**Background**

A firm that hires out robot cells and rotary welding tables needs a hollow precision gearhead for the turning joint, supplied without a motor. Hired units see rough starts, emergency stops and frequent motor changes. The maker is a gear and machining shop. It has no machine that grinds curved profiles, so such work goes outside, and 0.006 mm is the closest diameter band it holds.

**Goals**

- Torque: 490 N m rated at 15 rpm, 1,225 N m at start and stop, 2,450 N m in an emergency stop.
- Ratio 108; short runs at 25 rpm.
- Rated tilting moment 1,760 N m; thrust 11.7 kN.
- Backlash at the output no more than 1.5 arcminutes.
- Life of 5,000 h at rated torque, speed and side load.
- A 40 mm bundle of cables and hoses passes through the middle, with a fixed place for a cable guide on the motor side.
- Motor changed without opening the grease space.

**Constraints**

- Volume 1,000 a year; works cost about €1,200.
- Within 310 × 280 mm across and 240 mm along the axis; no more than 35 kg.
- Motor: 130 mm square servo, 110 mm pilot, four M8 on a 145 mm circle, 22 mm shaft up to 58 mm long; 6 N m lasting, 18 N m peak, 3,000 rpm.
- Host: plain 230 H7 bore; eight M10 on a 252 mm circle, paired 10° each side of the diagonals.
- Load: 88 mm spigot up to 6 mm long; nine M10 on a 130 mm circle, in three groups 120° apart, 22° between screws. The load may be wider than the gearhead.
- Any mounting position, 0 to 40 °C, welding dust and splashes, no grease leaks.

---

**What the joint has to carry**

Rated power is 490 N m × 1.57 rad/s = 770 W. At ratio 108 and an assumed efficiency of 80 percent, the motor gives 490 / 108 / 0.8 = 5.7 N m lasting and 14.2 N m at a 1,225 N m start. The servo has 6 and 18. At 25 rpm it turns at 2,700 rpm, under its 3,000.

The emergency stop sizes the strength, at 2,450 N m on the output and 22.7 N m on the input. Backlash sizes the accuracy: 1.5 arcminutes is 0.026 mm at 60 mm radius.

**Many pins instead of a few teeth**

A planetary last stage with planets at 60 mm radius would carry 2,450 / (3 × 0.06) = 13.6 kN per planet in the stop, or 6.8 kN at each mesh on one or two teeth. To hold 0.026 mm, its sun, ring and three planets would all need ground flanks, so five pieces would go outside.

I choose a cycloid stage: two lobed discs orbit inside a ring of 52 pins, and about half of the pins share the load. The hardest pressed pin sees about 1,225 / (0.064 × 13) = 1.5 kN per disc. Only three pieces need profile grinding, the two discs and the pin case. That serves the cost.

The pins are 6 mm on an 84 mm radius. Each disc has 51 lobes and orbits at 1.25 mm. The discs stand half a turn apart, so their orbiting masses oppose each other.

**Keeping the middle open**

A motor on the axis would block the cables, so it stands beside the bore. A 130 mm square motor and a 49 mm bore need at least 65 + 24.5 = 89.5 mm between axes. A pinion of 28 teeth and a wheel of 94 at module 1.5 give 91.5 mm, which leaves 2 mm between the flange's edge and the line of the bore.

The wheel is bolted to a hollow centre gear of 60 teeth, which drives three crank gears of 36 at module 1.25. The core ratio is 1 + 52 × 36/60 = 32.2, and with 94/28 the whole is 108.1. Counts of 61 and 37 would come within about 1 percent of this ratio, but neither divides by three, so every gear would need timing. Here 36 also divides by the crank spline's 18 teeth, and a gear is right whichever way it goes on.

A centre tube of 55 mm outside diameter turns with the output and shields the cables from the fast centre gear. Its bore is 51 mm, narrowing to 49 mm toward the motor, where the end needs wall for the seal's lead-in.

**Cranks between posts**

Three crankshafts sit at 60 mm radius between the carrier's three posts. At rated torque a needle cage carries 245 / (3 × 0.06) = 1.36 kN from the disc's torque, plus 245 / 0.065 / 3 = 1.26 kN from its push. That is 2.6 kN at worst, before the radial part.

Each crank runs in two 30202 tapered bearings. Their 35 mm cups leave 5 mm of steel to the main bearing's seat; a 40 mm bearing would leave 2.5 mm. The end plate is bolted and dowelled to the posts, and the two castings are finished together so that the cup seats line up.

**Holding a tilting load in a short length**

Two 165 × 190 × 15 angular contact bearings stand one each side of the pins, 39 mm apart. Mounted back to back at 40°, their load centres lie 39 + 2 × 74.5 = 188 mm apart, so 1,760 N m gives 9.4 kN on each. Face to face the spread would be 110 mm and the load 16 kN. A ground spacer sets the preload. The bearings are made to order, in class P5, because their run-out goes straight into the pins.

The output face stands 12 mm before the case and 2 mm clear of the case bolts' heads, so a wide load can seat and turn.

**Where the backlash comes from**

- Lobes and pins: 0.008 mm at 63.75 mm, 0.43 arcminutes.
- Needle cages: 0.002 mm at 60 mm, 0.11.
- Crank gears: 0.08 mm / 22.5 mm / 52, 0.24.
- Input gears: 0.12 mm / 70.5 mm / 32.2, 0.18.

Together that is 0.96. The ratio shrinks the spur gears' share so far that they are hobbed and case-hardened with no flank grinding, which also saves cost.

The first two lines need fits closer than the shop's 0.006 mm band. So pins are sorted in 0.001 mm steps, one grade to a case and its discs, and needle cages are picked to suit bore and eccentric.

**Spur teeth in an emergency stop**

The pinion's tooth force is 22.7 / 0.021 = 1,080 N. On a 9 mm face that bends the tooth at about 1,080 / (9 × 1.5 × 0.35) = 230 MPa. Each crank gear takes 676 N on 7 mm, about 200 MPa. The notch at the root raises this about 1.7 times, to 390 MPa at most. Case-hardened 16MnCr5 bears about 860 there and suits both.

**A motor that comes off dry**

The pinion stands in one double-row bearing, a 3205, and needs no support from the motor's shaft. A hub on the pinion runs under the input seal and ends in a slit collet for the 22 mm shaft. Its clamp ring, with one M5 screw, holds about 55 N m against 22.7. The key enters through a plugged hole in the motor flange. Collet, clamp ring and key hole lie outside the seal. With flange and clamp ring off, the seal itself slides over the collet.

The motor's brake leaves with the motor, and a load hanging at 1,225 N m would then turn the hub with 1,225 / 108 = 11.3 N m. So a second plugged hole, in the housing's boss, takes a lock screw, which is to come in the box but isn't in the model yet: M10 × 1, 27 mm under the head, with an 8 mm tip. When the clamp screw faces its key hole, a 9 mm hole in the hub faces the lock. With the brake on, the lock screw goes in before the clamp is opened, and it stays until the next motor is clamped and braked. Its tip carries 11.3 / 0.0133 = 850 N at 18.7 mm from the boss's wall, which bends it at 316 MPa; quenched and tempered 42CrMo4, which yields at about 900, holds that. The plug can't go back until the lock screw is out. The lock screw also bars the input seal's way, so a hanging load must be propped or taken off before that seal is changed. Past the seal's track the hub is slimmer, so the lip clears the hole's edge.

**Iron, steel and aluminium at 1,000 a year**

The housing is sand-cast grey iron round one core, and the pin case ductile iron. Carrier and end plate are cast steel. At this volume castings save much of the cutting that solid blanks would need. The discs are forged, the pins cold headed and ground. The motor flange is aluminium 6061-T6; in iron it would add about 2 kg and use up half of the slack in mass.

The cable guide gets five M6 holes on a 94 mm circle. A sixth, at even spacing, would lie under the motor flange.

**Grease without a vent**

Three lip seals, two O-rings and three end caps close the unit. It takes 0.76 l of NLGI 00 grease, which leaves about a tenth of the room to air. One plug fills it in the cover. A second drains it between output seal and main bearing, so fresh grease passes every stage.

**Building and servicing it**

1. Carrier, first main bearing and pin case.
2. Cranks and discs as one group, then the 52 pins.
3. End plate with the second bearing, dowels and bolts; upper crank bearings, each set with a ground shim under a circlip.
4. Centre gear, crank gears and wheel.
5. Housing, output seal and the eight case bolts; centre tube and caps.
6. Pinion group, input seal, clamp ring and motor flange; grease.

**Check against the brief**

- Ratio and speed: met, 108.1; 2,700 rpm at the motor for 25 rpm.
- Rated and starting torque: to be tested, with the assumed efficiency.
- Emergency stop: to be tested. Eight M8 case bolts at about 25 kN hold 8 × 25 × 0.12 × 104 = 2,500 N m by friction, helped by two dowels, which at a friction of 0.10 would take the missing 370 N m at 63 MPa. The needle cages see 13 kN and are the place to watch: if their static rating doesn't cover that and the radial part, they must grow before release.
- Moment and thrust: to be tested, with the bearing maker's ratings.
- Backlash: 0.96 arcminutes by working, 1.08 with the loosest permitted needle cages; to be tested on each unit. It depends on grading, and each further 0.01 mm of play at the cranks adds 0.57.
- Life: to be tested, once the needle cages are checked against their dynamic rating. 5,000 h at 15 × 52 = 780 rpm is 234 million turns, which at a steady 2.6 kN asks for 13.4 kN.
- Bundle: met, 49 mm at the narrowest. Cable guide: met.
- Motor change with the grease closed: met.
- Size: met as drawn, 280.5 × 248 × 217 mm in 310 × 280 × 240. Mass: met as drawn, estimated at 31 kg of 35. The cooling must fit into what is left.
- Motor, host and load faces: met, with pilots of 110, 230 and 88 mm and screw circles of 145, 252 and 130 mm. A 58 mm shaft clears the hub screw by 0.7 mm.
- Mounting position, leaks and dust: to be tested. The fill reaches the discs in every position. With no vent, the unit must not be overfilled or run with its case above 60 °C. Welding dust would wear a soft track under the output seal, so the track is induction hardened to about 55 HRC, 1 mm deep, and then ground. The carrier is cast in G42CrMo4, which takes it. The centre tube's track, also open to dust, and the coupling hub's, which runs at the motor's speed, are hardened in the same way.
- Temperature: to be tested, but missed at rated load by working. Losses are 770 / 0.8 − 770 = 193 W. With the pin case inside the host, about 0.13 m² of the unit stands in open air; at 60 °C in 40 °C air that sheds 0.13 m² × 12 W/m²K × 20 K = 31 W. The host or water cooling must take the other 162 W and any heat from the motor, with room, mass and cost still to be worked out. At 0 °C the stiffer grease's drag must be measured against the motor's 6 N m.
- Cost at 1,000 a year: not costed, which must be done before release. Castings, unground spur gears, graded fits and only three profile-ground pieces serve it.

Two trade-offs remain. Carrier and end plate can only be replaced as a pair. The main bearings are special. One hazard stays open: the gearing can be driven backwards, so a hanging load needs a motor brake that holds 11.3 N m, which the buyer has yet to confirm, and the lock screw while the motor is off. The model that follows still lacks the cooling and the lock screw, and may not be released before both are in.

design.py (build123d, millimetres) builds the pieces and their assembly, and ends with product, the parts list, where each made piece names the folder of its shop programs. Its other words: bodies: what moves as one, the first standing still; joins: how the copies of a body hold; joints: a tree, each at 0 in the pose drawn; loops: pins that close a linkage; couples: gears, screws, belts and cables; order: each copy with the way it comes from, and how far; show: about six seconds of the product at work; stands: false if it is held, hung or bolted down; mounted: what a wall, door or bench holds; planet: wheels on a carrier; part_of: the larger machine; yearly: how many are made in a year; spec: the ratings, loads, sizes and flows of such a product; tolerances: datums, sizes and fits that matter, by piece. Part 1 of 2:

FILE: design.py
"""Hollow RV gearhead, 490 N m, ratio 108, with an offset input for a 130 mm servo.

Pieces are drawn with z along the bore, from the output face toward the motor.
A corner of a turned section is (r, z), or (r, z, chamfer).
"""
from functools import cache
from math import acos, cos, degrees, hypot, radians, sin, sqrt, tan

from build123d import *


# ---- Gear train
PRESSURE_ANGLE = 20
INPUT_MODULE, PINION_TEETH, WHEEL_TEETH = 1.5, 28, 94
# Both counts divide by the three cranks, and a crank gear's by its spline's: it is in time whichever way it goes on.
CRANK_MODULE, CENTRE_TEETH, CRANK_TEETH = 1.25, 60, 36
SPLINE_MODULE, SPLINE_TEETH, SPLINE_D = 0.7, 18, 14  # crank ends
SPLINE_GRIP = 0.01  # on a tooth's thickness
# Backlash at the output, in minutes of arc: lobes 0.43, needles 0.11, crank gears 0.24, input gears 0.18; 0.96 in all.
INPUT_BACKLASH, CRANK_BACKLASH = 0.06, 0.04  # off each gear's teeth, with room for growth in the quench
PINS, PIN_D, PIN_CIRCLE_R, THROW = 52, 6, 84, 1.25
LOBES = PINS - 1
PIN_PLAY = 0.004  # off a pin's diameter, so that it rolls in its groove; pins are sorted in steps of 0.001, and a case with its discs takes one grade
NEEDLE_PLAY = 0.002  # across a needle bearing, 0.004 at most: each cage is picked from the needle grades of DIN 5402 to suit its bore and eccentric
LOBE_RELIEF = 0.002  # between a ground lobe's flank and a pin in the middle of its groove
LOBE_SHIFT = 0.03  # off the pin circle's radius for grinding the lobes: tips and roots stand 0.013 off the pins, as room for heat and run-out
PIN_R = (PIN_D - PIN_PLAY) / 2
LOBE_PATH_R = PIN_CIRCLE_R - LOBE_SHIFT
LOBE_INSET = PIN_R + LOBE_RELIEF - LOBE_SHIFT * sqrt(1 - (THROW * PINS / PIN_CIRCLE_R) ** 2)
LOBE_KNOTS = (0, 0.04, 0.08, 0.14, 0.29, 0.41)  # where its arcs meet, as shares of a lobe
INPUT_OFFSET = INPUT_MODULE * (PINION_TEETH + WHEEL_TEETH) / 2
CRANK_R = CRANK_MODULE * (CENTRE_TEETH + CRANK_TEETH) / 2
CRANK_ANGLES = (90, 210, 330)
POST_ANGLES = tuple(a - 60 for a in CRANK_ANGLES)
CORE_RATIO = 1 + PINS * CRANK_TEETH / CENTRE_TEETH
RATIO = CORE_RATIO * WHEEL_TEETH / PINION_TEETH

# ---- Fits and edges
LEAD, BREAK = 0.5, 0.3  # lead-in chamfer, broken edge
TIGHT, SNUG, SLIP = 0.02, 0.01, 0.04  # on the shaft's diameter: under a main bearing or hub, k5 under a small or thin bearing, f7 in a slip fit
RING_GRIP, CUP_GRIP = 0.02, 0.02  # off a seat's diameter: class M6 for an outer ring, N6 for a cup
GRADED_BAND = 0.006  # on the diameters of eccentrics, needle bores and pins, which the grades then take up
THROW_ZONE, NEEDLE_BORE_ZONE, CUP_SEAT_ZONE = 0.007, 0.01, 0.018  # true positions, so that the three cranks share the load
PILOT_PLAY = 0.02  # off a pilot that centres an axis: h6 or h7 in H7
PITCH = {3: 0.5, 4: 0.7, 5: 0.8, 6: 1, 8: 1.25, 10: 1.5}
TAP_DRILL = {3: 2.5, 4: 3.3, 5: 4.2, 6: 5, 8: 6.8, 10: 8.5}
CLEAR = {4: 4.5, 5: 5.5, 6: 6.6, 8: 9, 10: 11}
DRILL_POINT = 140

# ---- Bought parts: bore, outside, width
MAIN_BEARING = (165, 190, 15)  # angular contact, 40 degrees; a reducer bearing made to order, outside the ISO series: run-out to class P5 of ISO 492, widths 0/-0.05
CRANK_BEARING = (15, 35, 11.75)  # ISO 355 30202
CONE_W, CUP_W = 11, 10
NEEDLE_CAGE = (20, 26, 12)  # DIN 5405 K20x26x12
THRUST_WASHER = (15, 28, 1)  # AS1528
LOWER_BEARING = (60, 78, 10)  # 6812
UPPER_BEARING = (80, 100, 10)  # 6816
INPUT_BEARING = (25, 52, 20.6)  # 3205 C2: two rows back to back, which hold the input shaft against tilting
OUTPUT_SEAL = (170, 190, 8)  # DIN 3760 form AS, with a dust lip; pressed in flush
TUBE_SEAL = (55, 70, 8)  # DIN 3760 form A
INPUT_SEAL = (32, 52, 7)  # DIN 3760 form AS, with a short lip that bears the warm unit's pressure at the motor's speed
# The seals' tracks are induction hardened to 55 HRC, 1 deep, before grinding; the carrier's cast steel is G42CrMo4, which takes it.
OUTPUT_LEAD, TUBE_LEAD, HUB_LEAD = (163, 7), (51.3, 5), (29.2, 3)  # DIN 3760 lead-ins for these seals: small diameter, length
CRANK_CLIP = (13.4, 17.4, 1)  # DIN 471 14, groove 13.4 x 1.1
CUP_CLIP = (30.2, 37, 1.5)  # DIN 472 35, groove 37 x 1.6
BORE_CLIP = (46, 55, 2)  # DIN 472 52, groove 55 x 2.15
CLIP_PLAY = 0.1
CASE_RING, TUBE_RING = (193, 1.8), (60, 2.5)  # O-rings: bore, cord; squeezed 25 and 20 percent
LOCK_WASHER = (8.1, 12.7, 2)  # DIN 7980 8, pressed flat and without its split
HUB_WASHER = (6.4, 17, 3)  # DIN 6340, hardened
CAP_D, CAP_H = 16, 4
PLUG_D, PLUG_PITCH, PLUG_L, PLUG_HEAD_D, PLUG_HEAD_H, PLUG_KEY = 10, 1, 8, 14, 3, 5  # DIN 908 M10x1

# ---- Stations along the bore
CASE_Z0, CASE_Z1 = 3, 69
BOLT_D, HEAD_ROOM = 8, 2  # a flat load clears the case bolts' heads by this
OUTPUT_Z = CASE_Z0 - LOCK_WASHER[2] - BOLT_D - HEAD_ROOM
OUTER_MAIN_Z = 14
RING_Z0 = OUTER_MAIN_Z + MAIN_BEARING[2]
RING_W = 2 * NEEDLE_CAGE[2]
RING_Z1 = RING_Z0 + RING_W
SPACER_Z = RING_Z1 + MAIN_BEARING[2]
PLATE_Z1 = 77
LOWER_CUP_Z = RING_Z0 - THRUST_WASHER[2] - CRANK_BEARING[2]
SHIM_Z = RING_Z1 + THRUST_WASHER[2] + CRANK_BEARING[2]
LOWER_BEARING_Z = PLATE_Z1 - LOWER_BEARING[2]
CRANK_GEAR_Z, CRANK_GEAR_W = 79, 7
WHEEL_Z, WHEEL_W = 93, 9
BEARING_Z = 107  # upper bearing and input bearing
FLANGE_Z0, FLANGE_Z1 = 74, 88
COVER_Z, BOSS_Z = 126, 142
INPUT_BOSS_Z, MOTOR_Z = 168, 208

# ---- Pin case
CASE_D = 222  # h6, in the housing's collar
LAND_R = PIN_CIRCLE_R - 0.2  # between the pins
LAND_RELIEF_R, LAND_RELIEF = 88.5, 0.5  # clear of the main bearings' inner rings
BOLT_R, BOLTS, BOLT_L = 104, 8, 80
BOLT_ANGLES = tuple(360 / BOLTS * k for k in range(BOLTS))
CASE_DOWEL_D, CASE_DOWEL_L, CASE_DOWEL_ANGLES = 6, 16, (67.5, 247.5)
CASE_JACK_DEPTH, CASE_JACK_ANGLES = 14, (112.5, 292.5)  # M8
CASE_GROOVE_W, CASE_GROOVE_DEPTH = 2.4, 1.35
CASE_GROOVE_R = (CASE_RING[0] + CASE_RING[1]) / 2
DRAIN_ANGLE, DRAIN_D, DRAIN_SINK = 247.5, 5, 1  # opens between the output seal and the main bearing, so that fresh grease passes every stage
DRAIN_THREAD, DRAIN_DRILLED = 9.5, 11.5  # M10 x 1
DRAIN_Z, DRAIN_SEAT_R = CASE_Z0 + OUTPUT_SEAL[2] + DRAIN_D / 2, CASE_D / 2 - DRAIN_SINK

# ---- Carrier and end plate
RECESS_D, RECESS_DEPTH = 88, 13  # the load's pilot, H8, free to a depth of 6 above the tube's screws
RECESS_Z = OUTPUT_Z + RECESS_DEPTH
TUBE_PILOT_D = 64
OUTPUT_R, OUTPUT_STEP, OUTPUT_DEPTH = 65, 22, 16  # nine M10
OUTPUT_ANGLES = tuple(a + k * OUTPUT_STEP for a in POST_ANGLES for k in (-1, 0, 1))
POST_R0, POST_R1, POST_HALF_ANGLE, POST_CORNER = 44, 71, 34, 9
POST_BOLT_R, POST_BOLT_STEP, POST_BOLT_L, POST_THREAD = 57.5, 19, 30, 19  # M10
POST_BOLT_ANGLES = tuple(a + k * POST_BOLT_STEP for a in POST_ANGLES for k in (-1, 1))
POST_HEAD_D, POST_HEAD_DEPTH = 17.5, 11
POST_DOWEL_R, POST_DOWEL_D, POST_DOWEL_L, POST_DOWEL_DEPTH = 63, 8, 30, 14  # reamed through plate and posts as a bolted pair
PLATE_JACK_R = 50  # M6 over each post, to lift the plate off its dowels
CUP_RELIEF_D, CUP_RELIEF_DEPTH, CAP_HOLE_D = 30, 2, 8
PLATE_FLANGE_D, PLATE_BORE_D = 173, 73
SPACER_T, SPACER_PLAY = 2, 0.4  # ground to the thickness that preloads the main bearings
SHIM_BORE_D, SHIM_T, SHIM_PLAY = 27, 2, 0.2  # ground to the gap between cup and circlip, 1.6 to 2.1, plus 0.02 of preload

# ---- Discs and cranks
DISC_GAP = 0.1  # on each face
DISC_T = NEEDLE_CAGE[2] - 2 * DISC_GAP
DISC_BORE_D, WINDOW_ROOM = 62, 2
PIN_L = RING_W - 0.4  # between the faces of the main bearings
CRANK_Z0, CRANK_Z1 = 17, 89
CRANK_NECK_D, CRANK_NECK_Z = 10.6, 65  # under the spline's root, for the hob to run out
SPLINE_Z = 76.5

# ---- Double gear
CENTRE_BORE_D, CENTRE_SHOULDER_D = 56, 64
CENTRE_TEETH_Z, CENTRE_TEETH_W = 78.5, 8
DRUM_D, DRUM_Z = 71, 99
WHEEL_SCREWS, WHEEL_SCREW_L, WHEEL_THREAD = 8, 12, 8.5  # M4
WHEEL_SCREW_R = (CENTRE_BORE_D + DRUM_D) / 4
WHEEL_WEB_Z, WHEEL_BORE_D, WHEEL_POCKET_D, WHEEL_SHOULDER_D = 104, CENTRE_BORE_D, 74, 85

# ---- Centre tube
TUBE_BORE_D, TUBE_D, TUBE_END_Z = 51, TUBE_SEAL[0], BOSS_Z - 1
TUBE_NOSE_BORE_D, TUBE_NOSE_Z = 49, 72  # narrower at the nose, which needs wall for the seal's lead-in
TUBE_FLANGE_D, TUBE_FLANGE_T, TUBE_PILOT_Z = 86, 4, 27
TUBE_MOUTH_D, TUBE_MOUTH_Z = 60, 27  # funnel for the cables
TUBE_GROOVE_Z, TUBE_GROOVE_W = RECESS_Z + 3.5, 3.15
TUBE_SCREW_R, TUBE_SCREW_L, TUBE_THREAD = 38, 10, 8  # M4
TUBE_SCREW_ANGLES, TUBE_JACK_ANGLES = (45, 135, 225, 315), (0, 180)

# ---- Housing
FLANGE_D, FLANGE_FLATS, FLANGE_EDGE_R = 276, 248, 1.5
MOUNT_R, MOUNT_D, MOUNT_STEP, SPOT_D, SPOT_DEPTH = 126, 11, 10, 18, 1.5
JACK_ANGLES = (45, 135, 225, 315)  # M8
MOUNT_ANGLES = tuple(a + k * MOUNT_STEP for a in JACK_ANGLES for k in (-1, 1))
BLIND_BOLT_ANGLES, BLIND_BOLT_THREAD = (90, 180), 14
COLLAR_D, COLLAR_Z = 230, 65  # the host's pilot, h7, for a plain 230 H7 bore, which the pin case and its plug pass through
COLLAR_R = (COLLAR_D - PILOT_PLAY) / 2
COVER_FOOT_R, COVER_TOP_R, COVER_FILLET = 93, 91, 5
WAIST_R, LOBE_R, LOBE_BLEND, LOBE_FILLET = 41, 10, 8, 4
LOBE_CIRCLE_R, LOBE_ANGLES, LOBE_THREAD = 47, (-115, -55, 0, 55, 115), 9  # M6
BOSS_BORE_D = 56
PLUG_R, PLUG_ANGLE, PLUG_SPOT_D = 75, 45, 15
INPUT_BOSS_D, RIB_R, RIB_BLEND = 80, 7, 3
OVERHANG_Z, OVERHANG = 90, 12  # the boss's 45 degree run-out over the flat
FLAT_BREAK_Y = 39  # the broken edge of that flat stops here, each side of the boss
CHAMBER_D = 64
SPIGOT_D, SPIGOT_H = 70, 4  # the motor flange's spigot, h6, in a seat bored with the input bearing's
PINION_POCKET_D, PINION_POCKET_Z = 46.5, 90
GEAR_ROOM_D, GEAR_ROOM_Z = 176, 88
ROOF_R, ROOF_Z, INNER_BOSS_Z = 82, 117, 105
INNER_BOSS_R, INNER_INPUT_R = 58, 34
UPPER_SHOULDER_D, TUBE_SEAL_Z = 95, 119
STOCK, DRAFT, FOOT_FILLET = 2.5, 2, 3  # of the castings
BORE_CLIP_Z = BEARING_Z + INPUT_BEARING[2]
INPUT_SEAL_Z = BORE_CLIP_Z + BORE_CLIP[2]
CHAMBER_Z = INPUT_SEAL_Z + INPUT_SEAL[2]

# ---- Motor flange: IEC 130 servo face
MOTOR_SQUARE, MOTOR_CORNER_D, MOTOR_PILOT_D, MOTOR_PILOT_DEPTH = 130, 164, 110, 11
MOTOR_BOLT_R, MOTOR_THREAD, MOTOR_OPENING_D = 72.5, 18, 66  # four M8
FLANGE_SCREW_R, FLANGE_SCREW_L, FLANGE_THREAD = 40, 30, 12  # M5
FLANGE_SCREW_ANGLES = (31, 121, 149, 211, 301, 329)
FLANGE_HEAD_D, FLANGE_SCREW_Z = 9, 189

# ---- Pinion and coupling
PINION_Z, PINION_W, PINION_SHOULDER_D = 92, 11, 31
HUB_Z0, HUB_FLOOR_Z, HUB_D = BORE_CLIP_Z, 143, INPUT_SEAL[0]  # its screw clamps the bearing's inner ring
HUB_PILOT_D, HUB_PILOT_Z = 20, HUB_Z0 + 6  # pressed on the pinion's shaft, once the spline has entered
FLUTED_D, FLUTES, FLUTE_W, FLUTE_R, FLUTE_PLAY = 19, 6, 5.6, 9, 0.04  # spline with round roots
HUB_SCREW_L, HUB_THREAD = 12, 11  # M6
MOTOR_SHAFT_D, COLLET_D, COLLET_SLITS, COLLET_SLIT_W = 22, 25, 3, 2
COLLET_Z0, COLLET_Z1, COLLET_SLIT_Z = 168, 193, 171
CLAMP_D, CLAMP_W, CLAMP_SLIT_W, CLAMP_FLAT = 45, 18, 1.6, 20
CLAMP_TURN, CLAMP_FLAT_ANGLE = -9, 191
CLAMP_SCREW_X, CLAMP_SEAT_Y, CLAMP_SCREW_L, CLAMP_HEAD_D = 17.5, 5, 14, 9  # M5 at 9 N m holds 55 N m on the shaft
CLAMP_Z = COLLET_Z1 - CLAMP_W / 2
KEEPER_ANGLE, KEEPER_L, KEEPER_HOLE_D, KEEPER_TIP_R = 210, 10, 3.2, 11.5  # M3 set screw in a slit of the collet, keeps the ring on while the clamp is open
ACCESS_SINK, ACCESS_THREAD = 3.5, 11  # for the plug over the clamp screw
LOCK_ANGLE, LOCK_Z, LOCK_SEAT_R, LOCK_HOLE_D = 90, 152, 39, 9  # for the lock screw that holds the hub while the motor is off; a plug closes its hole in the boss


# ================================================================ sketches
def polar(r, angle, x=0):
    return (x + r * cos(radians(angle)), r * sin(radians(angle)))


def ring_of(r, angles, x=0):
    return [polar(r, a, x) for a in angles]


def evenly(count, start=0):
    return [start + 360 * k / count for k in range(count)]


def chamfered(corners):
    """The corners of a section as plain points, each chamfer as two."""
    points = []
    for k, (r, z, *size) in enumerate(corners):
        if not size:
            points.append((r, z))
            continue
        for r1, z1, *_ in (corners[k - 1], corners[(k + 1) % len(corners)]):
            share = size[0] / hypot(r1 - r, z1 - z)
            points.append((r + (r1 - r) * share, z + (z1 - z) * share))
    return points


def half_section(corners, rounds=()):
    """The section to revolve about z; rounds are (r, z, radius)."""
    with BuildSketch(Plane.XZ) as section:
        with BuildLine():
            Polyline(*chamfered(corners), close=True)
        make_face()
        for r, z, radius in rounds:
            fillet(section.vertices().sort_by_distance((r, z, 0))[0], radius)
    return section.sketch


def hole(steps, point=False):
    """The room of a stepped hole that goes down from z = 0, from its corners; it may end in a drill's point."""
    r, z = steps[-1][:2]
    tip = z - r / tan(radians(DRILL_POINT / 2)) if point else z
    with BuildPart() as room:
        revolve(half_section([(0, steps[0][1]), *steps, (0, tip)]), Axis.Z)
    return room.part


def mouth(d, lead=LEAD):
    return [(d / 2 + lead, 0), (d / 2, -lead)]


def drilled_depth(size, thread):
    return thread + 2 * PITCH[size]


def tapped(size, thread):
    """A blind tapped hole: the thread at its major diameter, and the tap drill below it."""
    core = TAP_DRILL[size] / 2
    return hole([(size / 2, 0), (size / 2, -thread), (core, -thread), (core, -drilled_depth(size, thread))], point=True)


def reamed(d, depth):
    """A blind dowel hole, H7, with the drill's room below it."""
    drill = d / 2 - 0.1
    return hole([*mouth(d, BREAK), (d / 2, -depth), (drill, -depth), (drill, -depth - 1)], point=True)


def rims(part, z):
    """The outer edges of the flat faces at that station."""
    return [edge for face in part.faces().filter_by(Plane.XY).filter_by_position(Axis.Z, z - 0.01, z + 0.01) for edge in face.outer_wire().edges()]


def facing_up(z):
    return Plane.XY.offset(z)


def from_above(points, z):
    return [Location((x, y, z)) for x, y in points]


def from_below(points, z):
    return [Location((x, y, z), (180, 0, 0)) for x, y in points]


def radial(angle, z, r):
    """A place at that angle and radius whose z points outward."""
    return Location((*polar(r, angle), z), (0, 0, angle)) * Rot(0, 90, 0)


def tip_r(module, teeth):
    return module * (teeth / 2 + 1)


def tooth_flank(module, teeth, thinning, tip, count):
    """One flank of an involute tooth from root to tip, as (radius, degrees from the tooth's middle)."""
    angle = radians(PRESSURE_ANGLE)
    pitch_r = module * teeth / 2
    base_r, root_r = pitch_r * cos(angle), pitch_r - 1.25 * module
    half = 90 / teeth + degrees(tan(angle) - angle - thinning / (2 * pitch_r))
    start = max(base_r, root_r + 0.25 * module)
    flank = []
    for k in range(count + 1):
        r = start + (tip - start) * (k / count) ** 1.5
        roll = acos(base_r / r)
        flank.append((r, half - degrees(tan(roll) - roll)))
    return [(root_r, flank[0][1] + degrees(0.2 * module / root_r)), *flank]


def all_round(tooth, count):
    """The face inside one tooth's line, repeated round z."""
    return Face(Wire([edge.rotate(Axis.Z, turn) for turn in evenly(count) for edge in tooth.edges()]))


def gear_outline(module, teeth, thinning, tip=None):
    """Involute teeth, the first on +x."""
    (root_r, root_angle), *flank = tooth_flank(module, teeth, thinning, tip or tip_r(module, teeth), 2 if teeth > 30 else 4)
    rising, falling = ([polar(r, side * a) for r, a in flank] for side in (-1, 1))
    with BuildLine() as tooth:
        Line(polar(root_r, -root_angle), rising[0])
        for side in (rising, falling):
            for k in range(0, len(side) - 1, 2):
                ThreePointArc(*side[k:k + 3])
        ThreePointArc(rising[-1], (flank[-1][0], 0), falling[-1])
        Line(falling[0], polar(root_r, root_angle))
        CenterArc((0, 0), root_r, root_angle, 360 / teeth - 2 * root_angle)
    return all_round(tooth.line, teeth)


def spline_bore_points():
    """The broach's outline for the crank gears: the crank's spline, tight on the flanks, with room at tip and root."""
    _, *flank = tooth_flank(SPLINE_MODULE, SPLINE_TEETH, SPLINE_GRIP, SPLINE_D / 2 + 0.15, 4)
    return [polar(r, turn + side * a) for turn in evenly(SPLINE_TEETH) for side in (-1, 1) for r, a in flank[::-side]]


def lobe_point(t, offset=0):
    """The cycloid disc's outline, t degrees round from the root on +x: the pins' path less their radius, relieved at tip and root."""
    a = radians(t)
    path = Vector(cos(a), sin(a)) * LOBE_PATH_R - Vector(cos(PINS * a), sin(PINS * a)) * THROW
    normal = Vector(cos(a), sin(a)) * LOBE_PATH_R - Vector(cos(PINS * a), sin(PINS * a)) * THROW * PINS
    return path - normal.normalized() * (LOBE_INSET - offset)


def lobe_arcs(offset=0):
    """One lobe, root to root, as eleven arcs of three points each; they follow the curve within 0.001."""
    knots = [360 / LOBES * share for share in (*LOBE_KNOTS, *(1 - s for s in LOBE_KNOTS[::-1]))]
    return [[lobe_point(t, offset) for t in (a, (a + b) / 2, b)] for a, b in zip(knots, knots[1:])]


def lobed_outline():
    with BuildLine() as lobe:
        for arc in lobe_arcs():
            ThreePointArc(*arc)
    return all_round(lobe.line, LOBES)


def post_outline(room=0):
    """The three posts of the carrier, or with room the windows round them."""
    with BuildSketch() as one:
        Circle(POST_R1 + room)
        Circle(POST_R0 - room, mode=Mode.SUBTRACT)
        apex = -room / sin(radians(POST_HALF_ANGLE))
        Polygon((apex, 0), *ring_of(2 * POST_R1, (-POST_HALF_ANGLE, POST_HALF_ANGLE), apex), align=None, mode=Mode.INTERSECT)
        fillet([v for v in one.vertices() if abs(v.Y) > 1], POST_CORNER + room)
    with BuildSketch() as posts:
        with PolarLocations(0, len(POST_ANGLES), POST_ANGLES[0]):
            add(one.sketch)
    return posts.sketch


def fluted_outline(play=0):
    """The input spline: six round-bottomed flutes; with play, the hub's bore."""
    with BuildSketch() as outline:
        Circle(FLUTED_D / 2 + play)
        with PolarLocations(FLUTE_R + FLUTE_W / 2, FLUTES):
            SlotCenterToCenter(FLUTE_W, FLUTE_W - 2 * play, mode=Mode.SUBTRACT)
    return outline.sketch


def blended(hub_r, circle_r, angles, lobe_r, blend):
    """A round hub with lobes on a circle, blended into it."""
    with BuildSketch() as outline:
        Circle(hub_r)
        with Locations(*ring_of(circle_r, angles)):
            Circle(lobe_r)
        fillet([v for v in outline.vertices() if abs(hypot(v.X, v.Y) - hub_r) < 0.01 and any(abs((Vector(v) - Vector(p)).length - lobe_r) < 0.01 for p in ring_of(circle_r, angles))], blend)
    return outline.sketch


# ================================================================ housing
@cache
def housing_outside():
    """The casting's outer form, with stock on the faces that are machined."""
    slope = tan(radians(DRAFT))
    back, boss_top, input_top = FLANGE_Z0 - STOCK, BOSS_Z + STOCK, INPUT_BOSS_Z + STOCK
    with BuildPart() as casting:
        rim_r = FLANGE_D / 2
        revolve(half_section(
            [(0, back), (rim_r + (FLANGE_Z1 - back) * slope / 2, back), (rim_r, FLANGE_Z1), (COVER_FOOT_R, FLANGE_Z1), (COVER_TOP_R, COVER_Z), (0, COVER_Z)],
            [(rim_r, FLANGE_Z1, FLANGE_EDGE_R), (COVER_FOOT_R, FLANGE_Z1, COVER_FILLET), (COVER_TOP_R, COVER_Z, COVER_FILLET)]), Axis.Z)
        with BuildSketch(facing_up(back)):
            Rectangle(FLANGE_FLATS + 2 * STOCK, FLANGE_FLATS + 2 * STOCK)
        extrude(amount=boss_top - back, taper=DRAFT / 2, mode=Mode.INTERSECT)
        with BuildSketch(facing_up(COVER_Z)):
            grow = (BOSS_Z - COVER_Z) * slope
            add(blended(WAIST_R + grow, LOBE_CIRCLE_R, LOBE_ANGLES, LOBE_R + grow, LOBE_BLEND - grow))
        extrude(amount=boss_top - COVER_Z, taper=DRAFT)
        cover_top = casting.faces().filter_by(Plane.XY).sort_by(Axis.Z)[-2]
        fillet(cover_top.inner_wires()[0].edges(), LOBE_FILLET)
        with BuildSketch(facing_up(back)):
            grow = (INPUT_BOSS_Z - back) * slope / 2
            with Locations((-INPUT_OFFSET, 0)):
                add(blended(INPUT_BOSS_D / 2 + grow, FLANGE_SCREW_R, FLANGE_SCREW_ANGLES, RIB_R + grow, RIB_BLEND - grow))
        extrude(amount=input_top - back, taper=DRAFT / 2)
        collar_r, collar_z = COLLAR_D / 2 + STOCK, COLLAR_Z - STOCK
        revolve(half_section([(0, collar_z), (collar_r, collar_z), (collar_r + (back - collar_z) * slope, back), (0, back)]), Axis.Z)
    return casting.part


@cache
def housing_inside():
    """The cored room for the gears, less the bosses for the two bearings."""
    wall_r, bottom = GEAR_ROOM_D / 2 - STOCK, COLLAR_Z - STOCK
    with BuildPart() as room:
        revolve(half_section(
            [(0, bottom), (wall_r, bottom), (wall_r - 1, GEAR_ROOM_Z), (ROOF_R, ROOF_Z), (INNER_BOSS_R + 1, ROOF_Z), (INNER_BOSS_R, INNER_BOSS_Z), (0, INNER_BOSS_Z)],
            [(ROOF_R, ROOF_Z, COVER_FILLET), (INNER_BOSS_R + 1, ROOF_Z, FOOT_FILLET)]), Axis.Z)
        with Locations((-INPUT_OFFSET, 0, INNER_BOSS_Z)):
            Cone(INNER_INPUT_R, INNER_INPUT_R + 1, COVER_Z - INNER_BOSS_Z, align=(Align.CENTER, Align.CENTER, Align.MIN), mode=Mode.SUBTRACT)
    return room.part


UPPER_SEAT_D, UPPER_SEAT_Z = UPPER_BEARING[1], BEARING_Z + UPPER_BEARING[2]
UPPER_FLOOR_Z = UPPER_SEAT_Z + 0.5  # both outer rings slide in H7 seats, and the double gear floats between their shoulders
TUBE_SEAL_TOP = TUBE_SEAL_Z + TUBE_SEAL[2]
SPIGOT_R, SPIGOT_Z = (SPIGOT_D - PILOT_PLAY) / 2, INPUT_BOSS_Z - SPIGOT_H
SPIGOT_FLOOR_Z = SPIGOT_Z - LEAD
OPEN_BOLT_ANGLES = [a for a in BOLT_ANGLES if a not in BLIND_BOLT_ANGLES]
BORE_CLIP_GROOVE_W = 2.15
LOCK_SEAT = Pos(-INPUT_OFFSET, 0, 0) * radial(LOCK_ANGLE, LOCK_Z, LOCK_SEAT_R)


def flat_cut():
    flat = FLANGE_FLATS / 2
    with BuildPart() as cut:
        with BuildSketch(Plane.XZ):
            Polygon((flat, COLLAR_Z), (flat + OVERHANG, COLLAR_Z), (flat + OVERHANG, OVERHANG_Z + OVERHANG), (flat, OVERHANG_Z), align=None)
        extrude(amount=flat, both=True)
    return cut.part


def flat_breaks():
    """What breaks the front edges of the four flats."""
    flat = FLANGE_FLATS / 2
    with BuildPart() as cut:
        with BuildSketch(Plane.XZ, Plane.YZ):
            Polygon((flat + LEAD, FLANGE_Z1 - 2 * LEAD), (flat + LEAD, FLANGE_Z1 + LEAD), (flat - 2 * LEAD, FLANGE_Z1 + LEAD), align=None)
            mirror(about=Plane.YZ)
        extrude(amount=flat - OVERHANG, both=True)
        with Locations((-flat, 0, FLANGE_Z1)):
            Box(OVERHANG, 2 * FLAT_BREAK_Y, OVERHANG, mode=Mode.SUBTRACT)
    return cut.part


def make_housing():
    below, far = COLLAR_Z - 2 * STOCK, FLANGE_D
    with BuildPart() as housing:
        add(housing_outside())
        add(housing_inside(), mode=Mode.SUBTRACT)
        # Mounting face, collar, seat for the pin case, and room for the crank gears
        revolve(half_section([
            (0, below), (far, below), (far, FLANGE_Z0), (COLLAR_R, FLANGE_Z0), (COLLAR_R, COLLAR_Z, LEAD), (CASE_D / 2, COLLAR_Z, LEAD),
            (CASE_D / 2, CASE_Z1), (GEAR_ROOM_D / 2, CASE_Z1), (GEAR_ROOM_D / 2, GEAR_ROOM_Z), (0, GEAR_ROOM_Z)]), Axis.Z, mode=Mode.SUBTRACT)
        # Four flats; the input boss leans out over one of them
        with PolarLocations(0, 4):
            add(flat_cut(), mode=Mode.SUBTRACT)
        # Seats of the upper bearing and the tube seal, the bore, and the bare face of the boss
        face_r = LOBE_CIRCLE_R + LOBE_R + 1
        revolve(half_section([
            (0, INNER_BOSS_Z), (UPPER_SEAT_D / 2 + 1, INNER_BOSS_Z), (UPPER_SEAT_D / 2, INNER_BOSS_Z + 1), (UPPER_SEAT_D / 2, UPPER_FLOOR_Z),
            (UPPER_SHOULDER_D / 2, UPPER_FLOOR_Z), (UPPER_SHOULDER_D / 2, TUBE_SEAL_Z - LEAD), (TUBE_SEAL[1] / 2, TUBE_SEAL_Z - LEAD, LEAD),
            (TUBE_SEAL[1] / 2, TUBE_SEAL_TOP), (BOSS_BORE_D / 2, TUBE_SEAL_TOP), (BOSS_BORE_D / 2, BOSS_Z - LEAD), (BOSS_BORE_D / 2 + LEAD, BOSS_Z), (0, BOSS_Z)]),
            Axis.Z, mode=Mode.SUBTRACT)
        with BuildSketch(facing_up(BOSS_Z)):
            add(blended(WAIST_R + 1, LOBE_CIRCLE_R, LOBE_ANGLES, LOBE_R + 1, LOBE_BLEND - 1))
        extrude(amount=2 * STOCK, mode=Mode.SUBTRACT)
        # Input side: seat for the spigot, coupling chamber, seal and bearing seat, circlip groove, pinion pocket
        seat_r, top = INPUT_BEARING[1] / 2, INPUT_BOSS_Z + 2 * STOCK
        with Locations((-INPUT_OFFSET, 0)):
            add(hole([
                (face_r, top), (face_r, INPUT_BOSS_Z), (SPIGOT_D / 2, INPUT_BOSS_Z, LEAD), (SPIGOT_D / 2, SPIGOT_FLOOR_Z), (CHAMBER_D / 2, SPIGOT_FLOOR_Z),
                (CHAMBER_D / 2, CHAMBER_Z), (seat_r, CHAMBER_Z, LEAD), (seat_r, BORE_CLIP_Z + BORE_CLIP_GROOVE_W), (BORE_CLIP[1] / 2, BORE_CLIP_Z + BORE_CLIP_GROOVE_W),
                (BORE_CLIP[1] / 2, BORE_CLIP_Z), (seat_r, BORE_CLIP_Z), (seat_r, BEARING_Z), (PINION_POCKET_D / 2, BEARING_Z), (PINION_POCKET_D / 2, PINION_POCKET_Z)]),
                mode=Mode.SUBTRACT)
        # Broken edges round the mounting face and the faces of both bosses, and along the flats
        for z in (FLANGE_Z0, BOSS_Z, INPUT_BOSS_Z):
            chamfer(rims(housing, z), LEAD)
        add(flat_breaks(), mode=Mode.SUBTRACT)
        with Locations(*from_above(ring_of(FLANGE_SCREW_R, FLANGE_SCREW_ANGLES, -INPUT_OFFSET), INPUT_BOSS_Z)):
            add(tapped(5, FLANGE_THREAD), mode=Mode.SUBTRACT)
        with Locations(LOCK_SEAT):
            add(hole([(PLUG_SPOT_D / 2, 3), (PLUG_SPOT_D / 2, 0), (PLUG_D / 2, 0), (PLUG_D / 2, -PLUG_L - 1)]), mode=Mode.SUBTRACT)
        with Locations(*from_above(ring_of(LOBE_CIRCLE_R, LOBE_ANGLES), BOSS_Z)):
            add(tapped(6, LOBE_THREAD), mode=Mode.SUBTRACT)
            add(hole(mouth(6, BREAK)), mode=Mode.SUBTRACT)
        with Locations((*polar(PLUG_R, PLUG_ANGLE), COVER_Z)):
            CounterBoreHole(PLUG_D / 2, PLUG_SPOT_D / 2, SPOT_DEPTH, COVER_Z - ROOF_Z + 3)
            add(hole(mouth(PLUG_SPOT_D, BREAK)), mode=Mode.SUBTRACT)
        # Holes of the flange
        with Locations(*from_above(ring_of(MOUNT_R, MOUNT_ANGLES), FLANGE_Z1)):
            flange_t = FLANGE_Z1 - FLANGE_Z0
            add(hole([
                *mouth(SPOT_D, BREAK), (SPOT_D / 2, -SPOT_DEPTH), (MOUNT_D / 2, -SPOT_DEPTH, BREAK), (MOUNT_D / 2, BREAK - flange_t), (MOUNT_D / 2 + BREAK, -flange_t)]),
                mode=Mode.SUBTRACT)
        with Locations(*from_above(ring_of(MOUNT_R, JACK_ANGLES) + ring_of(BOLT_R, OPEN_BOLT_ANGLES), FLANGE_Z1)):
            Hole(BOLT_D / 2, FLANGE_Z1 - CASE_Z1)
            add(hole(mouth(BOLT_D)), mode=Mode.SUBTRACT)
        with Locations(*from_below(ring_of(BOLT_R, BLIND_BOLT_ANGLES), CASE_Z1)):
            add(tapped(BOLT_D, BLIND_BOLT_THREAD), mode=Mode.SUBTRACT)
        with Locations(*from_below(ring_of(BOLT_R, CASE_DOWEL_ANGLES), CASE_Z1)):
            add(reamed(CASE_DOWEL_D + 0.03, CASE_DOWEL_L / 2 + 1), mode=Mode.SUBTRACT)
    return housing.part


# ================================================================ cycloid core
CASE_OUTSIDE = [((CASE_D - PILOT_PLAY) / 2, CASE_Z0, 1), ((CASE_D - PILOT_PLAY) / 2, CASE_Z1, LEAD)]
CASE_SEAT_R = (MAIN_BEARING[1] - RING_GRIP) / 2
LAND_Z0, LAND_Z1 = RING_Z0 + LAND_RELIEF, RING_Z1 - LAND_RELIEF
CASE_INSIDE = [
    (CASE_SEAT_R, CASE_Z0, 1), (CASE_SEAT_R, RING_Z0), (LAND_RELIEF_R + LAND_RELIEF, RING_Z0), (LAND_RELIEF_R, LAND_Z0), (LAND_R, LAND_Z0),
    (LAND_R, LAND_Z1), (LAND_RELIEF_R, LAND_Z1), (LAND_RELIEF_R + LAND_RELIEF, RING_Z1), (CASE_SEAT_R, RING_Z1), (CASE_SEAT_R, CASE_Z1, LEAD)]
DRAIN = radial(DRAIN_ANGLE, DRAIN_Z, DRAIN_SEAT_R)


def make_pin_case():
    """The grooves are broached small, and jig ground true to the bearing seats by an outside gear grinder"""
    with BuildPart() as case:
        revolve(half_section(CASE_OUTSIDE + CASE_INSIDE[::-1]), Axis.Z)
        with BuildSketch(facing_up(RING_Z0)):
            with PolarLocations(PIN_CIRCLE_R, PINS):
                Circle(PIN_D / 2)
        extrude(amount=RING_W, mode=Mode.SUBTRACT)
        with Locations(DRAIN):
            core_r = (PLUG_D - PLUG_PITCH) / 2
            add(hole([
                (PLUG_SPOT_D / 2, DRAIN_SINK), (PLUG_SPOT_D / 2, 0), (PLUG_D / 2, 0), (PLUG_D / 2, -DRAIN_THREAD), (core_r, -DRAIN_THREAD), (core_r, -DRAIN_DRILLED),
                (DRAIN_D / 2, -DRAIN_DRILLED), (DRAIN_D / 2, CASE_SEAT_R - DRAIN_SEAT_R - 1)]), mode=Mode.SUBTRACT)
        with BuildSketch(facing_up(CASE_Z1)):
            Circle(CASE_GROOVE_R + CASE_GROOVE_W / 2)
            Circle(CASE_GROOVE_R - CASE_GROOVE_W / 2, mode=Mode.SUBTRACT)
        extrude(amount=-CASE_GROOVE_DEPTH, mode=Mode.SUBTRACT)
        with Locations(*from_above(ring_of(BOLT_R, BOLT_ANGLES), CASE_Z1)):
            Hole(CLEAR[BOLT_D] / 2)
        with Locations(*from_above(ring_of(BOLT_R, CASE_DOWEL_ANGLES), CASE_Z1)):
            add(reamed(CASE_DOWEL_D, CASE_DOWEL_L / 2), mode=Mode.SUBTRACT)
        with Locations(*from_below(ring_of(BOLT_R, CASE_JACK_ANGLES), CASE_Z0)):
            add(tapped(8, CASE_JACK_DEPTH), mode=Mode.SUBTRACT)
    return case.part


RING_PIN = [(0, 0), (PIN_R, 0, BREAK), (PIN_R, PIN_L, BREAK), (0, PIN_L)]


def make_ring_pin():
    with BuildPart() as pin:
        revolve(half_section(RING_PIN), Axis.Z)
    return pin.part


MAIN_SEAT_R, CUP_SEAT_D = (MAIN_BEARING[0] + TIGHT) / 2, CRANK_BEARING[1] - CUP_GRIP
CARRIER_OUTSIDE = [
    (OUTPUT_LEAD[0] / 2, OUTPUT_Z, LEAD), (OUTPUT_SEAL[0] / 2, OUTPUT_Z + OUTPUT_LEAD[1]), (OUTPUT_SEAL[0] / 2, OUTER_MAIN_Z, BREAK), (MAIN_SEAT_R, OUTER_MAIN_Z), (MAIN_SEAT_R, RING_Z0, LEAD)]
CARRIER_INSIDE = [(RECESS_D / 2, OUTPUT_Z, 1), (RECESS_D / 2, RECESS_Z), (TUBE_PILOT_D / 2, RECESS_Z, 1), (TUBE_PILOT_D / 2, RING_Z0, LEAD)]


def make_carrier():
    cup_depth = RING_Z0 - LOWER_CUP_Z
    with BuildPart() as carrier:
        revolve(half_section(CARRIER_OUTSIDE + CARRIER_INSIDE[::-1]), Axis.Z)
        with BuildSketch(facing_up(RING_Z0)):
            add(post_outline())
        extrude(amount=RING_W)
        with Locations(*from_above(ring_of(CRANK_R, CRANK_ANGLES), RING_Z0)):
            add(hole([*mouth(CUP_SEAT_D, BREAK), (CUP_SEAT_D / 2, -cup_depth), (CUP_RELIEF_D / 2, -cup_depth), (CUP_RELIEF_D / 2, -cup_depth - CUP_RELIEF_DEPTH)]), mode=Mode.SUBTRACT)
        with Locations(*from_below(ring_of(CRANK_R, CRANK_ANGLES), OUTPUT_Z)):
            add(hole([*mouth(CAP_D), (CAP_D / 2, -CAP_H - LEAD), (CAP_HOLE_D / 2, -CAP_H - LEAD), (CAP_HOLE_D / 2, OUTPUT_Z - LOWER_CUP_Z)]), mode=Mode.SUBTRACT)
        with Locations(*from_above(ring_of(POST_BOLT_R, POST_BOLT_ANGLES), RING_Z1)):
            add(tapped(10, POST_THREAD + 1), mode=Mode.SUBTRACT)
        with Locations(*from_above(ring_of(POST_DOWEL_R, POST_ANGLES), RING_Z1)):
            add(reamed(POST_DOWEL_D, POST_DOWEL_DEPTH), mode=Mode.SUBTRACT)
        with Locations(*from_below(ring_of(OUTPUT_R, OUTPUT_ANGLES), OUTPUT_Z)):
            add(tapped(10, OUTPUT_DEPTH), mode=Mode.SUBTRACT)
            add(hole(mouth(10, BREAK)), mode=Mode.SUBTRACT)
        with Locations(*from_below(ring_of(TUBE_SCREW_R, TUBE_SCREW_ANGLES), RECESS_Z)):
            add(tapped(4, TUBE_THREAD), mode=Mode.SUBTRACT)
    return carrier.part


PLATE_SHOULDER_Z, LOWER_SEAT_R = SPACER_Z + SPACER_T, LOWER_BEARING[1] / 2
CUP_CLIP_Z = SHIM_Z + SHIM_T
CUP_GROOVE_Z, CUP_GROOVE_W = CUP_CLIP_Z - CLIP_PLAY, CUP_CLIP[2] + CLIP_PLAY
PLATE_OUTSIDE = [(MAIN_SEAT_R, RING_Z1, LEAD), (MAIN_SEAT_R, PLATE_SHOULDER_Z), (PLATE_FLANGE_D / 2, PLATE_SHOULDER_Z, BREAK), (PLATE_FLANGE_D / 2, PLATE_Z1, 1)]
PLATE_INSIDE = [(PLATE_BORE_D / 2, RING_Z1, LEAD), (PLATE_BORE_D / 2, LOWER_BEARING_Z), (LOWER_SEAT_R, LOWER_BEARING_Z), (LOWER_SEAT_R, PLATE_Z1, LEAD)]


def make_end_plate():
    """The cup seats run through, so that they are bored in line with the carrier's, and the cranks are shimmed with the plate on."""
    thickness = PLATE_Z1 - RING_Z1
    with BuildPart() as plate:
        revolve(half_section(PLATE_OUTSIDE + PLATE_INSIDE[::-1]), Axis.Z)
        with Locations(*from_above(ring_of(CRANK_R, CRANK_ANGLES), PLATE_Z1)):
            add(hole([*mouth(CUP_SEAT_D), (CUP_SEAT_D / 2, -thickness)]), mode=Mode.SUBTRACT)
        with BuildSketch(facing_up(CUP_GROOVE_Z)):
            with Locations(*ring_of(CRANK_R, CRANK_ANGLES)):
                Circle(CUP_CLIP[1] / 2)
        extrude(amount=CUP_GROOVE_W, mode=Mode.SUBTRACT)
        with Locations(*from_above(ring_of(POST_DOWEL_R, POST_ANGLES), PLATE_Z1)):
            add(hole([*mouth(POST_DOWEL_D, BREAK), (POST_DOWEL_D / 2, -thickness)]), mode=Mode.SUBTRACT)
        with Locations(*from_above(ring_of(PLATE_JACK_R, POST_ANGLES), PLATE_Z1)):
            Hole(6 / 2, thickness)
        with Locations(*from_above(ring_of(POST_BOLT_R, POST_BOLT_ANGLES), PLATE_Z1)):
            CounterBoreHole(CLEAR[10] / 2, POST_HEAD_D / 2, POST_HEAD_DEPTH, thickness)
    return plate.part


def make_preload_spacer():
    with BuildPart() as spacer:
        with BuildSketch():
            Circle(PLATE_FLANGE_D / 2)
            Circle((MAIN_BEARING[0] + SPACER_PLAY) / 2, mode=Mode.SUBTRACT)
        extrude(amount=SPACER_T)
    return spacer.part


def make_crank_shim():
    with BuildPart() as shim:
        with BuildSketch():
            Circle((CRANK_BEARING[1] - SHIM_PLAY) / 2)
            Circle(SHIM_BORE_D / 2, mode=Mode.SUBTRACT)
        extrude(amount=SHIM_T)
    return shim.part


def make_cycloid_disc():
    """The bores stand a quarter of a lobe off a root, so the same disc, turned over, runs half a turn behind.
    The lobes are milled over size, and after hardening jig ground true to the bores by an outside gear grinder"""
    with BuildPart() as disc:
        with BuildSketch():
            add(lobed_outline())
            add(post_outline(WINDOW_ROOM), mode=Mode.SUBTRACT)
            Circle(DISC_BORE_D / 2, mode=Mode.SUBTRACT)
        extrude(amount=DISC_T / 2, both=True)
        bore_r = NEEDLE_CAGE[1] / 2
        with Locations(*from_above(ring_of(CRANK_R, CRANK_ANGLES), DISC_T / 2)):
            add(hole([*mouth(2 * bore_r, BREAK), (bore_r, BREAK - DISC_T), (bore_r + BREAK, -DISC_T)]), mode=Mode.SUBTRACT)
    return disc.part


JOURNAL_R, ECCENTRIC_R = (CRANK_BEARING[0] + SNUG) / 2, NEEDLE_CAGE[0] / 2
CRANK_GROOVES = (CRANK_GEAR_Z - CRANK_CLIP[2] - CLIP_PLAY, CRANK_GEAR_Z + CRANK_GEAR_W)
CRANK_STEM = [
    (JOURNAL_R, CRANK_Z0, LEAD), (JOURNAL_R, CRANK_NECK_Z, LEAD), (CRANK_NECK_D / 2, CRANK_NECK_Z), (CRANK_NECK_D / 2, SPLINE_Z),
    (SPLINE_D / 2, SPLINE_Z), (SPLINE_D / 2, CRANK_Z1, LEAD)]


def make_crankshaft():
    with BuildPart() as crank:
        revolve(half_section([(0, CRANK_Z0), *CRANK_STEM, (0, CRANK_Z1)]), Axis.Z)
        with BuildSketch(facing_up(SPLINE_Z)):
            add(tooth_gaps(SPLINE_MODULE, SPLINE_TEETH, 0))
        extrude(amount=CRANK_Z1 - SPLINE_Z, mode=Mode.SUBTRACT)
        with BuildSketch(*map(facing_up, CRANK_GROOVES)):
            Circle(SPLINE_D)
            Circle(CRANK_CLIP[0] / 2, mode=Mode.SUBTRACT)
        extrude(amount=CRANK_CLIP[2] + CLIP_PLAY, mode=Mode.SUBTRACT)
        for side, z in ((1, RING_Z0), (-1, RING_Z0 + NEEDLE_CAGE[2])):
            with BuildSketch(facing_up(z)):
                with Locations((side * THROW, 0)):
                    Circle(ECCENTRIC_R)
            extrude(amount=NEEDLE_CAGE[2])
        ends = [e for e in crank.edges().filter_by(GeomType.CIRCLE) if abs(e.radius - ECCENTRIC_R) < 0.01 and min(abs(e.arc_center.Z - z) for z in (RING_Z0, RING_Z1)) < 0.01]
        chamfer(ends, BREAK)
    return crank.part


def make_crank_gear():
    with BuildPart() as gear:
        with BuildSketch():
            add(gear_outline(CRANK_MODULE, CRANK_TEETH, CRANK_BACKLASH))
            Polygon(*spline_bore_points(), align=None, mode=Mode.SUBTRACT)
        extrude(amount=CRANK_GEAR_W)
        revolve(half_section([(0, 0), *CRANK_GEAR_BLANK, (0, CRANK_GEAR_W)]), Axis.Z, mode=Mode.INTERSECT)
    return gear.part


CRANK_GEAR_BLANK = [(tip_r(CRANK_MODULE, CRANK_TEETH) + 0.001, 0, LEAD), (tip_r(CRANK_MODULE, CRANK_TEETH) + 0.001, CRANK_GEAR_W, LEAD)]


def tooth_gaps(module, teeth, thinning):
    """What the hob takes from a blank."""
    with BuildSketch() as gaps:
        Circle(tip_r(module, teeth) + module)
        add(gear_outline(module, teeth, thinning, tip=tip_r(module, teeth) + 0.1), mode=Mode.SUBTRACT)
    return gaps.sketch


# ================================================================ double gear and tube
CENTRE_TIP_R, CENTRE_TEETH_TOP = tip_r(CRANK_MODULE, CENTRE_TEETH), CENTRE_TEETH_Z + CENTRE_TEETH_W
CENTRE_OUTSIDE = [
    ((LOWER_BEARING[0] + SNUG) / 2, LOWER_BEARING_Z, LEAD), ((LOWER_BEARING[0] + SNUG) / 2, PLATE_Z1), (CENTRE_SHOULDER_D / 2, PLATE_Z1), (CENTRE_SHOULDER_D / 2, CENTRE_TEETH_Z),
    (CENTRE_TIP_R, CENTRE_TEETH_Z, LEAD), (CENTRE_TIP_R, CENTRE_TEETH_TOP, LEAD), ((DRUM_D - SLIP) / 2, CENTRE_TEETH_TOP), ((DRUM_D - SLIP) / 2, DRUM_Z, LEAD)]
CENTRE_INSIDE = [(CENTRE_BORE_D / 2, LOWER_BEARING_Z, LEAD), (CENTRE_BORE_D / 2, DRUM_Z, BREAK)]


def make_centre_gear():
    with BuildPart() as gear:
        revolve(half_section(CENTRE_OUTSIDE + CENTRE_INSIDE[::-1]), Axis.Z)
        with BuildSketch(facing_up(CENTRE_TEETH_Z)):
            add(tooth_gaps(CRANK_MODULE, CENTRE_TEETH, CRANK_BACKLASH))
        extrude(amount=CENTRE_TEETH_W, mode=Mode.SUBTRACT)
        with Locations(*from_above(ring_of(WHEEL_SCREW_R, evenly(WHEEL_SCREWS)), DRUM_Z)):
            add(tapped(4, WHEEL_THREAD), mode=Mode.SUBTRACT)
    return gear.part


WHEEL_TIP_R = tip_r(INPUT_MODULE, WHEEL_TEETH)
WHEEL_OUTSIDE = [
    (WHEEL_TIP_R, WHEEL_Z, LEAD), (WHEEL_TIP_R, WHEEL_Z + WHEEL_W, LEAD), (WHEEL_SHOULDER_D / 2, WHEEL_Z + WHEEL_W), (WHEEL_SHOULDER_D / 2, BEARING_Z, BREAK),
    ((UPPER_BEARING[0] + SNUG) / 2, BEARING_Z), ((UPPER_BEARING[0] + SNUG) / 2, UPPER_SEAT_Z, LEAD)]
WHEEL_INSIDE = [
    (DRUM_D / 2, WHEEL_Z, LEAD), (DRUM_D / 2, DRUM_Z), (WHEEL_BORE_D / 2, DRUM_Z), (WHEEL_BORE_D / 2, WHEEL_WEB_Z), (WHEEL_POCKET_D / 2, WHEEL_WEB_Z), (WHEEL_POCKET_D / 2, UPPER_SEAT_Z, LEAD)]

def make_large_wheel():
    with BuildPart() as wheel:
        revolve(half_section(WHEEL_OUTSIDE + WHEEL_INSIDE[::-1]), Axis.Z)
        with BuildSketch(facing_up(WHEEL_Z)):
            add(tooth_gaps(INPUT_MODULE, WHEEL_TEETH, INPUT_BACKLASH))
        extrude(amount=WHEEL_W, mode=Mode.SUBTRACT)
        with Locations(*from_above(ring_of(WHEEL_SCREW_R, evenly(WHEEL_SCREWS)), WHEEL_WEB_Z)):
            Hole(CLEAR[4] / 2, WHEEL_WEB_Z - DRUM_Z)
    return wheel.part


TUBE_Z0 = RECESS_Z - TUBE_FLANGE_T
TUBE_PILOT_R = (TUBE_PILOT_D - SLIP) / 2
TUBE_OUTSIDE = [
    (TUBE_FLANGE_D / 2, TUBE_Z0, LEAD), (TUBE_FLANGE_D / 2, RECESS_Z, LEAD), (TUBE_PILOT_R, RECESS_Z), (TUBE_PILOT_R, TUBE_PILOT_Z, 1),
    (TUBE_D / 2, TUBE_PILOT_Z), (TUBE_D / 2, TUBE_END_Z - TUBE_LEAD[1]), (TUBE_LEAD[0] / 2, TUBE_END_Z)]
TUBE_INSIDE = [(TUBE_MOUTH_D / 2, TUBE_Z0, 0.8), (TUBE_BORE_D / 2, TUBE_MOUTH_Z), (TUBE_NOSE_BORE_D / 2, TUBE_NOSE_Z), (TUBE_NOSE_BORE_D / 2, TUBE_END_Z, LEAD)]


def make_centre_tube():
    with BuildPart() as tube:
        revolve(half_section(TUBE_OUTSIDE + TUBE_INSIDE[::-1]), Axis.Z)
        with BuildSketch(facing_up(TUBE_GROOVE_Z)):
            Circle(TUBE_PILOT_D)
            Circle(TUBE_RING[0] / 2, mode=Mode.SUBTRACT)
        extrude(amount=TUBE_GROOVE_W, mode=Mode.SUBTRACT)
        with Locations(*from_below(ring_of(TUBE_SCREW_R, TUBE_SCREW_ANGLES), TUBE_Z0)):
            Hole(CLEAR[4] / 2, TUBE_FLANGE_T)
        with Locations(*from_below(ring_of(TUBE_SCREW_R, TUBE_JACK_ANGLES), TUBE_Z0)):
            Hole(4 / 2, TUBE_FLANGE_T)  # M4, to jack the tube out
    return tube.part


# ================================================================ input
PINION_TIP_R, PINION_SEAT_R = tip_r(INPUT_MODULE, PINION_TEETH), (INPUT_BEARING[0] + SNUG) / 2
PINION_PILOT_R = (HUB_PILOT_D + TIGHT) / 2
PINION_SEAT_Z, FLUTE_Z, PINION_END_Z = HUB_Z0 - LEAD, HUB_PILOT_Z - LEAD, HUB_FLOOR_Z - LEAD  # each stops short of the hub
PINION_OUTSIDE = [
    (PINION_TIP_R, PINION_Z, LEAD), (PINION_TIP_R, PINION_Z + PINION_W, LEAD), (PINION_SHOULDER_D / 2, PINION_Z + PINION_W), (PINION_SHOULDER_D / 2, BEARING_Z, BREAK),
    (PINION_SEAT_R, BEARING_Z), (PINION_SEAT_R, PINION_SEAT_Z, LEAD), (PINION_PILOT_R, PINION_SEAT_Z), (PINION_PILOT_R, FLUTE_Z - LEAD),
    ((FLUTED_D - SLIP) / 2, FLUTE_Z), ((FLUTED_D - SLIP) / 2, PINION_END_Z, LEAD)]


def make_input_pinion():
    with BuildPart() as pinion:
        revolve(half_section([(0, PINION_Z), *PINION_OUTSIDE, (0, PINION_END_Z)]), Axis.Z)
        with BuildSketch(facing_up(PINION_Z)):
            add(tooth_gaps(INPUT_MODULE, PINION_TEETH, INPUT_BACKLASH))
        extrude(amount=PINION_W, mode=Mode.SUBTRACT)
        with BuildSketch(facing_up(FLUTE_Z)):
            Circle(FLUTED_D)
            add(fluted_outline(), mode=Mode.SUBTRACT)
        extrude(amount=HUB_FLOOR_Z - FLUTE_Z, mode=Mode.SUBTRACT)
        with Locations((0, 0, PINION_END_Z)):
            add(tapped(6, HUB_THREAD), mode=Mode.SUBTRACT)
    return pinion.part


HUB_LEAD_Z = CHAMBER_Z + 5  # the seal goes on over the collet, so its lead-in faces the motor; beyond it the hub is slimmer, and the lip clears the lock hole's edge
HUB_OUTSIDE = [
    (HUB_D / 2, HUB_Z0, LEAD), (HUB_D / 2, HUB_LEAD_Z - HUB_LEAD[1]), (HUB_LEAD[0] / 2, HUB_LEAD_Z), (HUB_LEAD[0] / 2, COLLET_Z0 - 3), ((COLLET_D - SLIP) / 2, COLLET_Z0), ((COLLET_D - SLIP) / 2, COLLET_Z1, BREAK)]
HUB_INSIDE = [(MOTOR_SHAFT_D / 2, HUB_FLOOR_Z), (MOTOR_SHAFT_D / 2, COLLET_Z1, BREAK)]  # takes the servo's shaft, 22 h6, up to 58 long
HUB_MOUTH = [(HUB_PILOT_D / 2, HUB_Z0, LEAD), (HUB_PILOT_D / 2, HUB_PILOT_Z), (FLUTE_R - FLUTE_W / 2, HUB_PILOT_Z + 1)]  # pilot, and a cone that leads the spline in
SLIT_ANGLES = evenly(COLLET_SLITS, 90)


def make_coupling_hub():
    with BuildPart() as hub:
        revolve(half_section([(0, HUB_MOUTH[-1][1]), *HUB_MOUTH[::-1], *HUB_OUTSIDE, *HUB_INSIDE[::-1], (0, HUB_FLOOR_Z)]), Axis.Z)
        with BuildSketch(facing_up(HUB_Z0)):
            with Locations(Rot(0, 0, SLIT_ANGLES[0])):
                add(fluted_outline(FLUTE_PLAY))
        extrude(amount=HUB_FLOOR_Z - HUB_Z0, mode=Mode.SUBTRACT)
        with BuildSketch(*[radial(angle, COLLET_Z1, COLLET_D / 2) for angle in SLIT_ANGLES]):
            SlotOverall(2 * (COLLET_Z1 - COLLET_SLIT_Z), COLLET_SLIT_W)
        extrude(amount=-COLLET_D / 4, mode=Mode.SUBTRACT)
        with Locations(radial(KEEPER_ANGLE, CLAMP_Z, COLLET_D / 2)):
            Hole(KEEPER_HOLE_D / 2, 3)
        with Locations(radial(LOCK_ANGLE + CLAMP_TURN, LOCK_Z, HUB_D / 2)):  # faces the lock when the clamp screw faces its key hole
            Hole(LOCK_HOLE_D / 2, HUB_D / 4)
    return hub.part


CLAMP_OUTSIDE = [(CLAMP_D / 2, -CLAMP_W / 2, LEAD), (CLAMP_D / 2, CLAMP_W / 2, LEAD)]
CLAMP_INSIDE = [(COLLET_D / 2, -CLAMP_W / 2, BREAK), (COLLET_D / 2, CLAMP_W / 2, BREAK)]
CLAMP_SCREW_SEAT = Location((CLAMP_SCREW_X, CLAMP_SEAT_Y, 0), (-90, 0, 0))


def make_clamp_ring():
    with BuildPart() as ring:
        revolve(half_section(CLAMP_OUTSIDE + CLAMP_INSIDE[::-1]), Axis.Z)
        with BuildSketch():
            with Locations((CLAMP_SCREW_X, 0)):
                Rectangle(CLAMP_D / 2, CLAMP_SLIT_W)
            with PolarLocations(CLAMP_FLAT + CLAMP_D / 2, 1, CLAMP_FLAT_ANGLE):
                Rectangle(CLAMP_D, CLAMP_D)  # the flat balances the screw's side
        extrude(amount=CLAMP_W / 2, both=True, mode=Mode.SUBTRACT)
        with Locations(CLAMP_SCREW_SEAT):
            add(hole([(CLAMP_HEAD_D / 2, CLAMP_D / 2), (CLAMP_HEAD_D / 2, 0), (CLEAR[5] / 2, 0), (CLEAR[5] / 2, -CLAMP_SEAT_Y), (5 / 2, -CLAMP_SEAT_Y), (5 / 2, -CLAMP_D)]), mode=Mode.SUBTRACT)
        with Locations(radial(KEEPER_ANGLE - CLAMP_TURN, 0, CLAMP_D / 2)):
            Hole(3 / 2, CLAMP_D / 4)
    return ring.part


PILOT_FLOOR_Z = MOTOR_Z - MOTOR_PILOT_DEPTH
MOTOR_OUTSIDE = [(SPIGOT_R, SPIGOT_Z, LEAD), (SPIGOT_R, INPUT_BOSS_Z), (MOTOR_CORNER_D / 2, INPUT_BOSS_Z, LEAD), (MOTOR_CORNER_D / 2, MOTOR_Z, LEAD)]
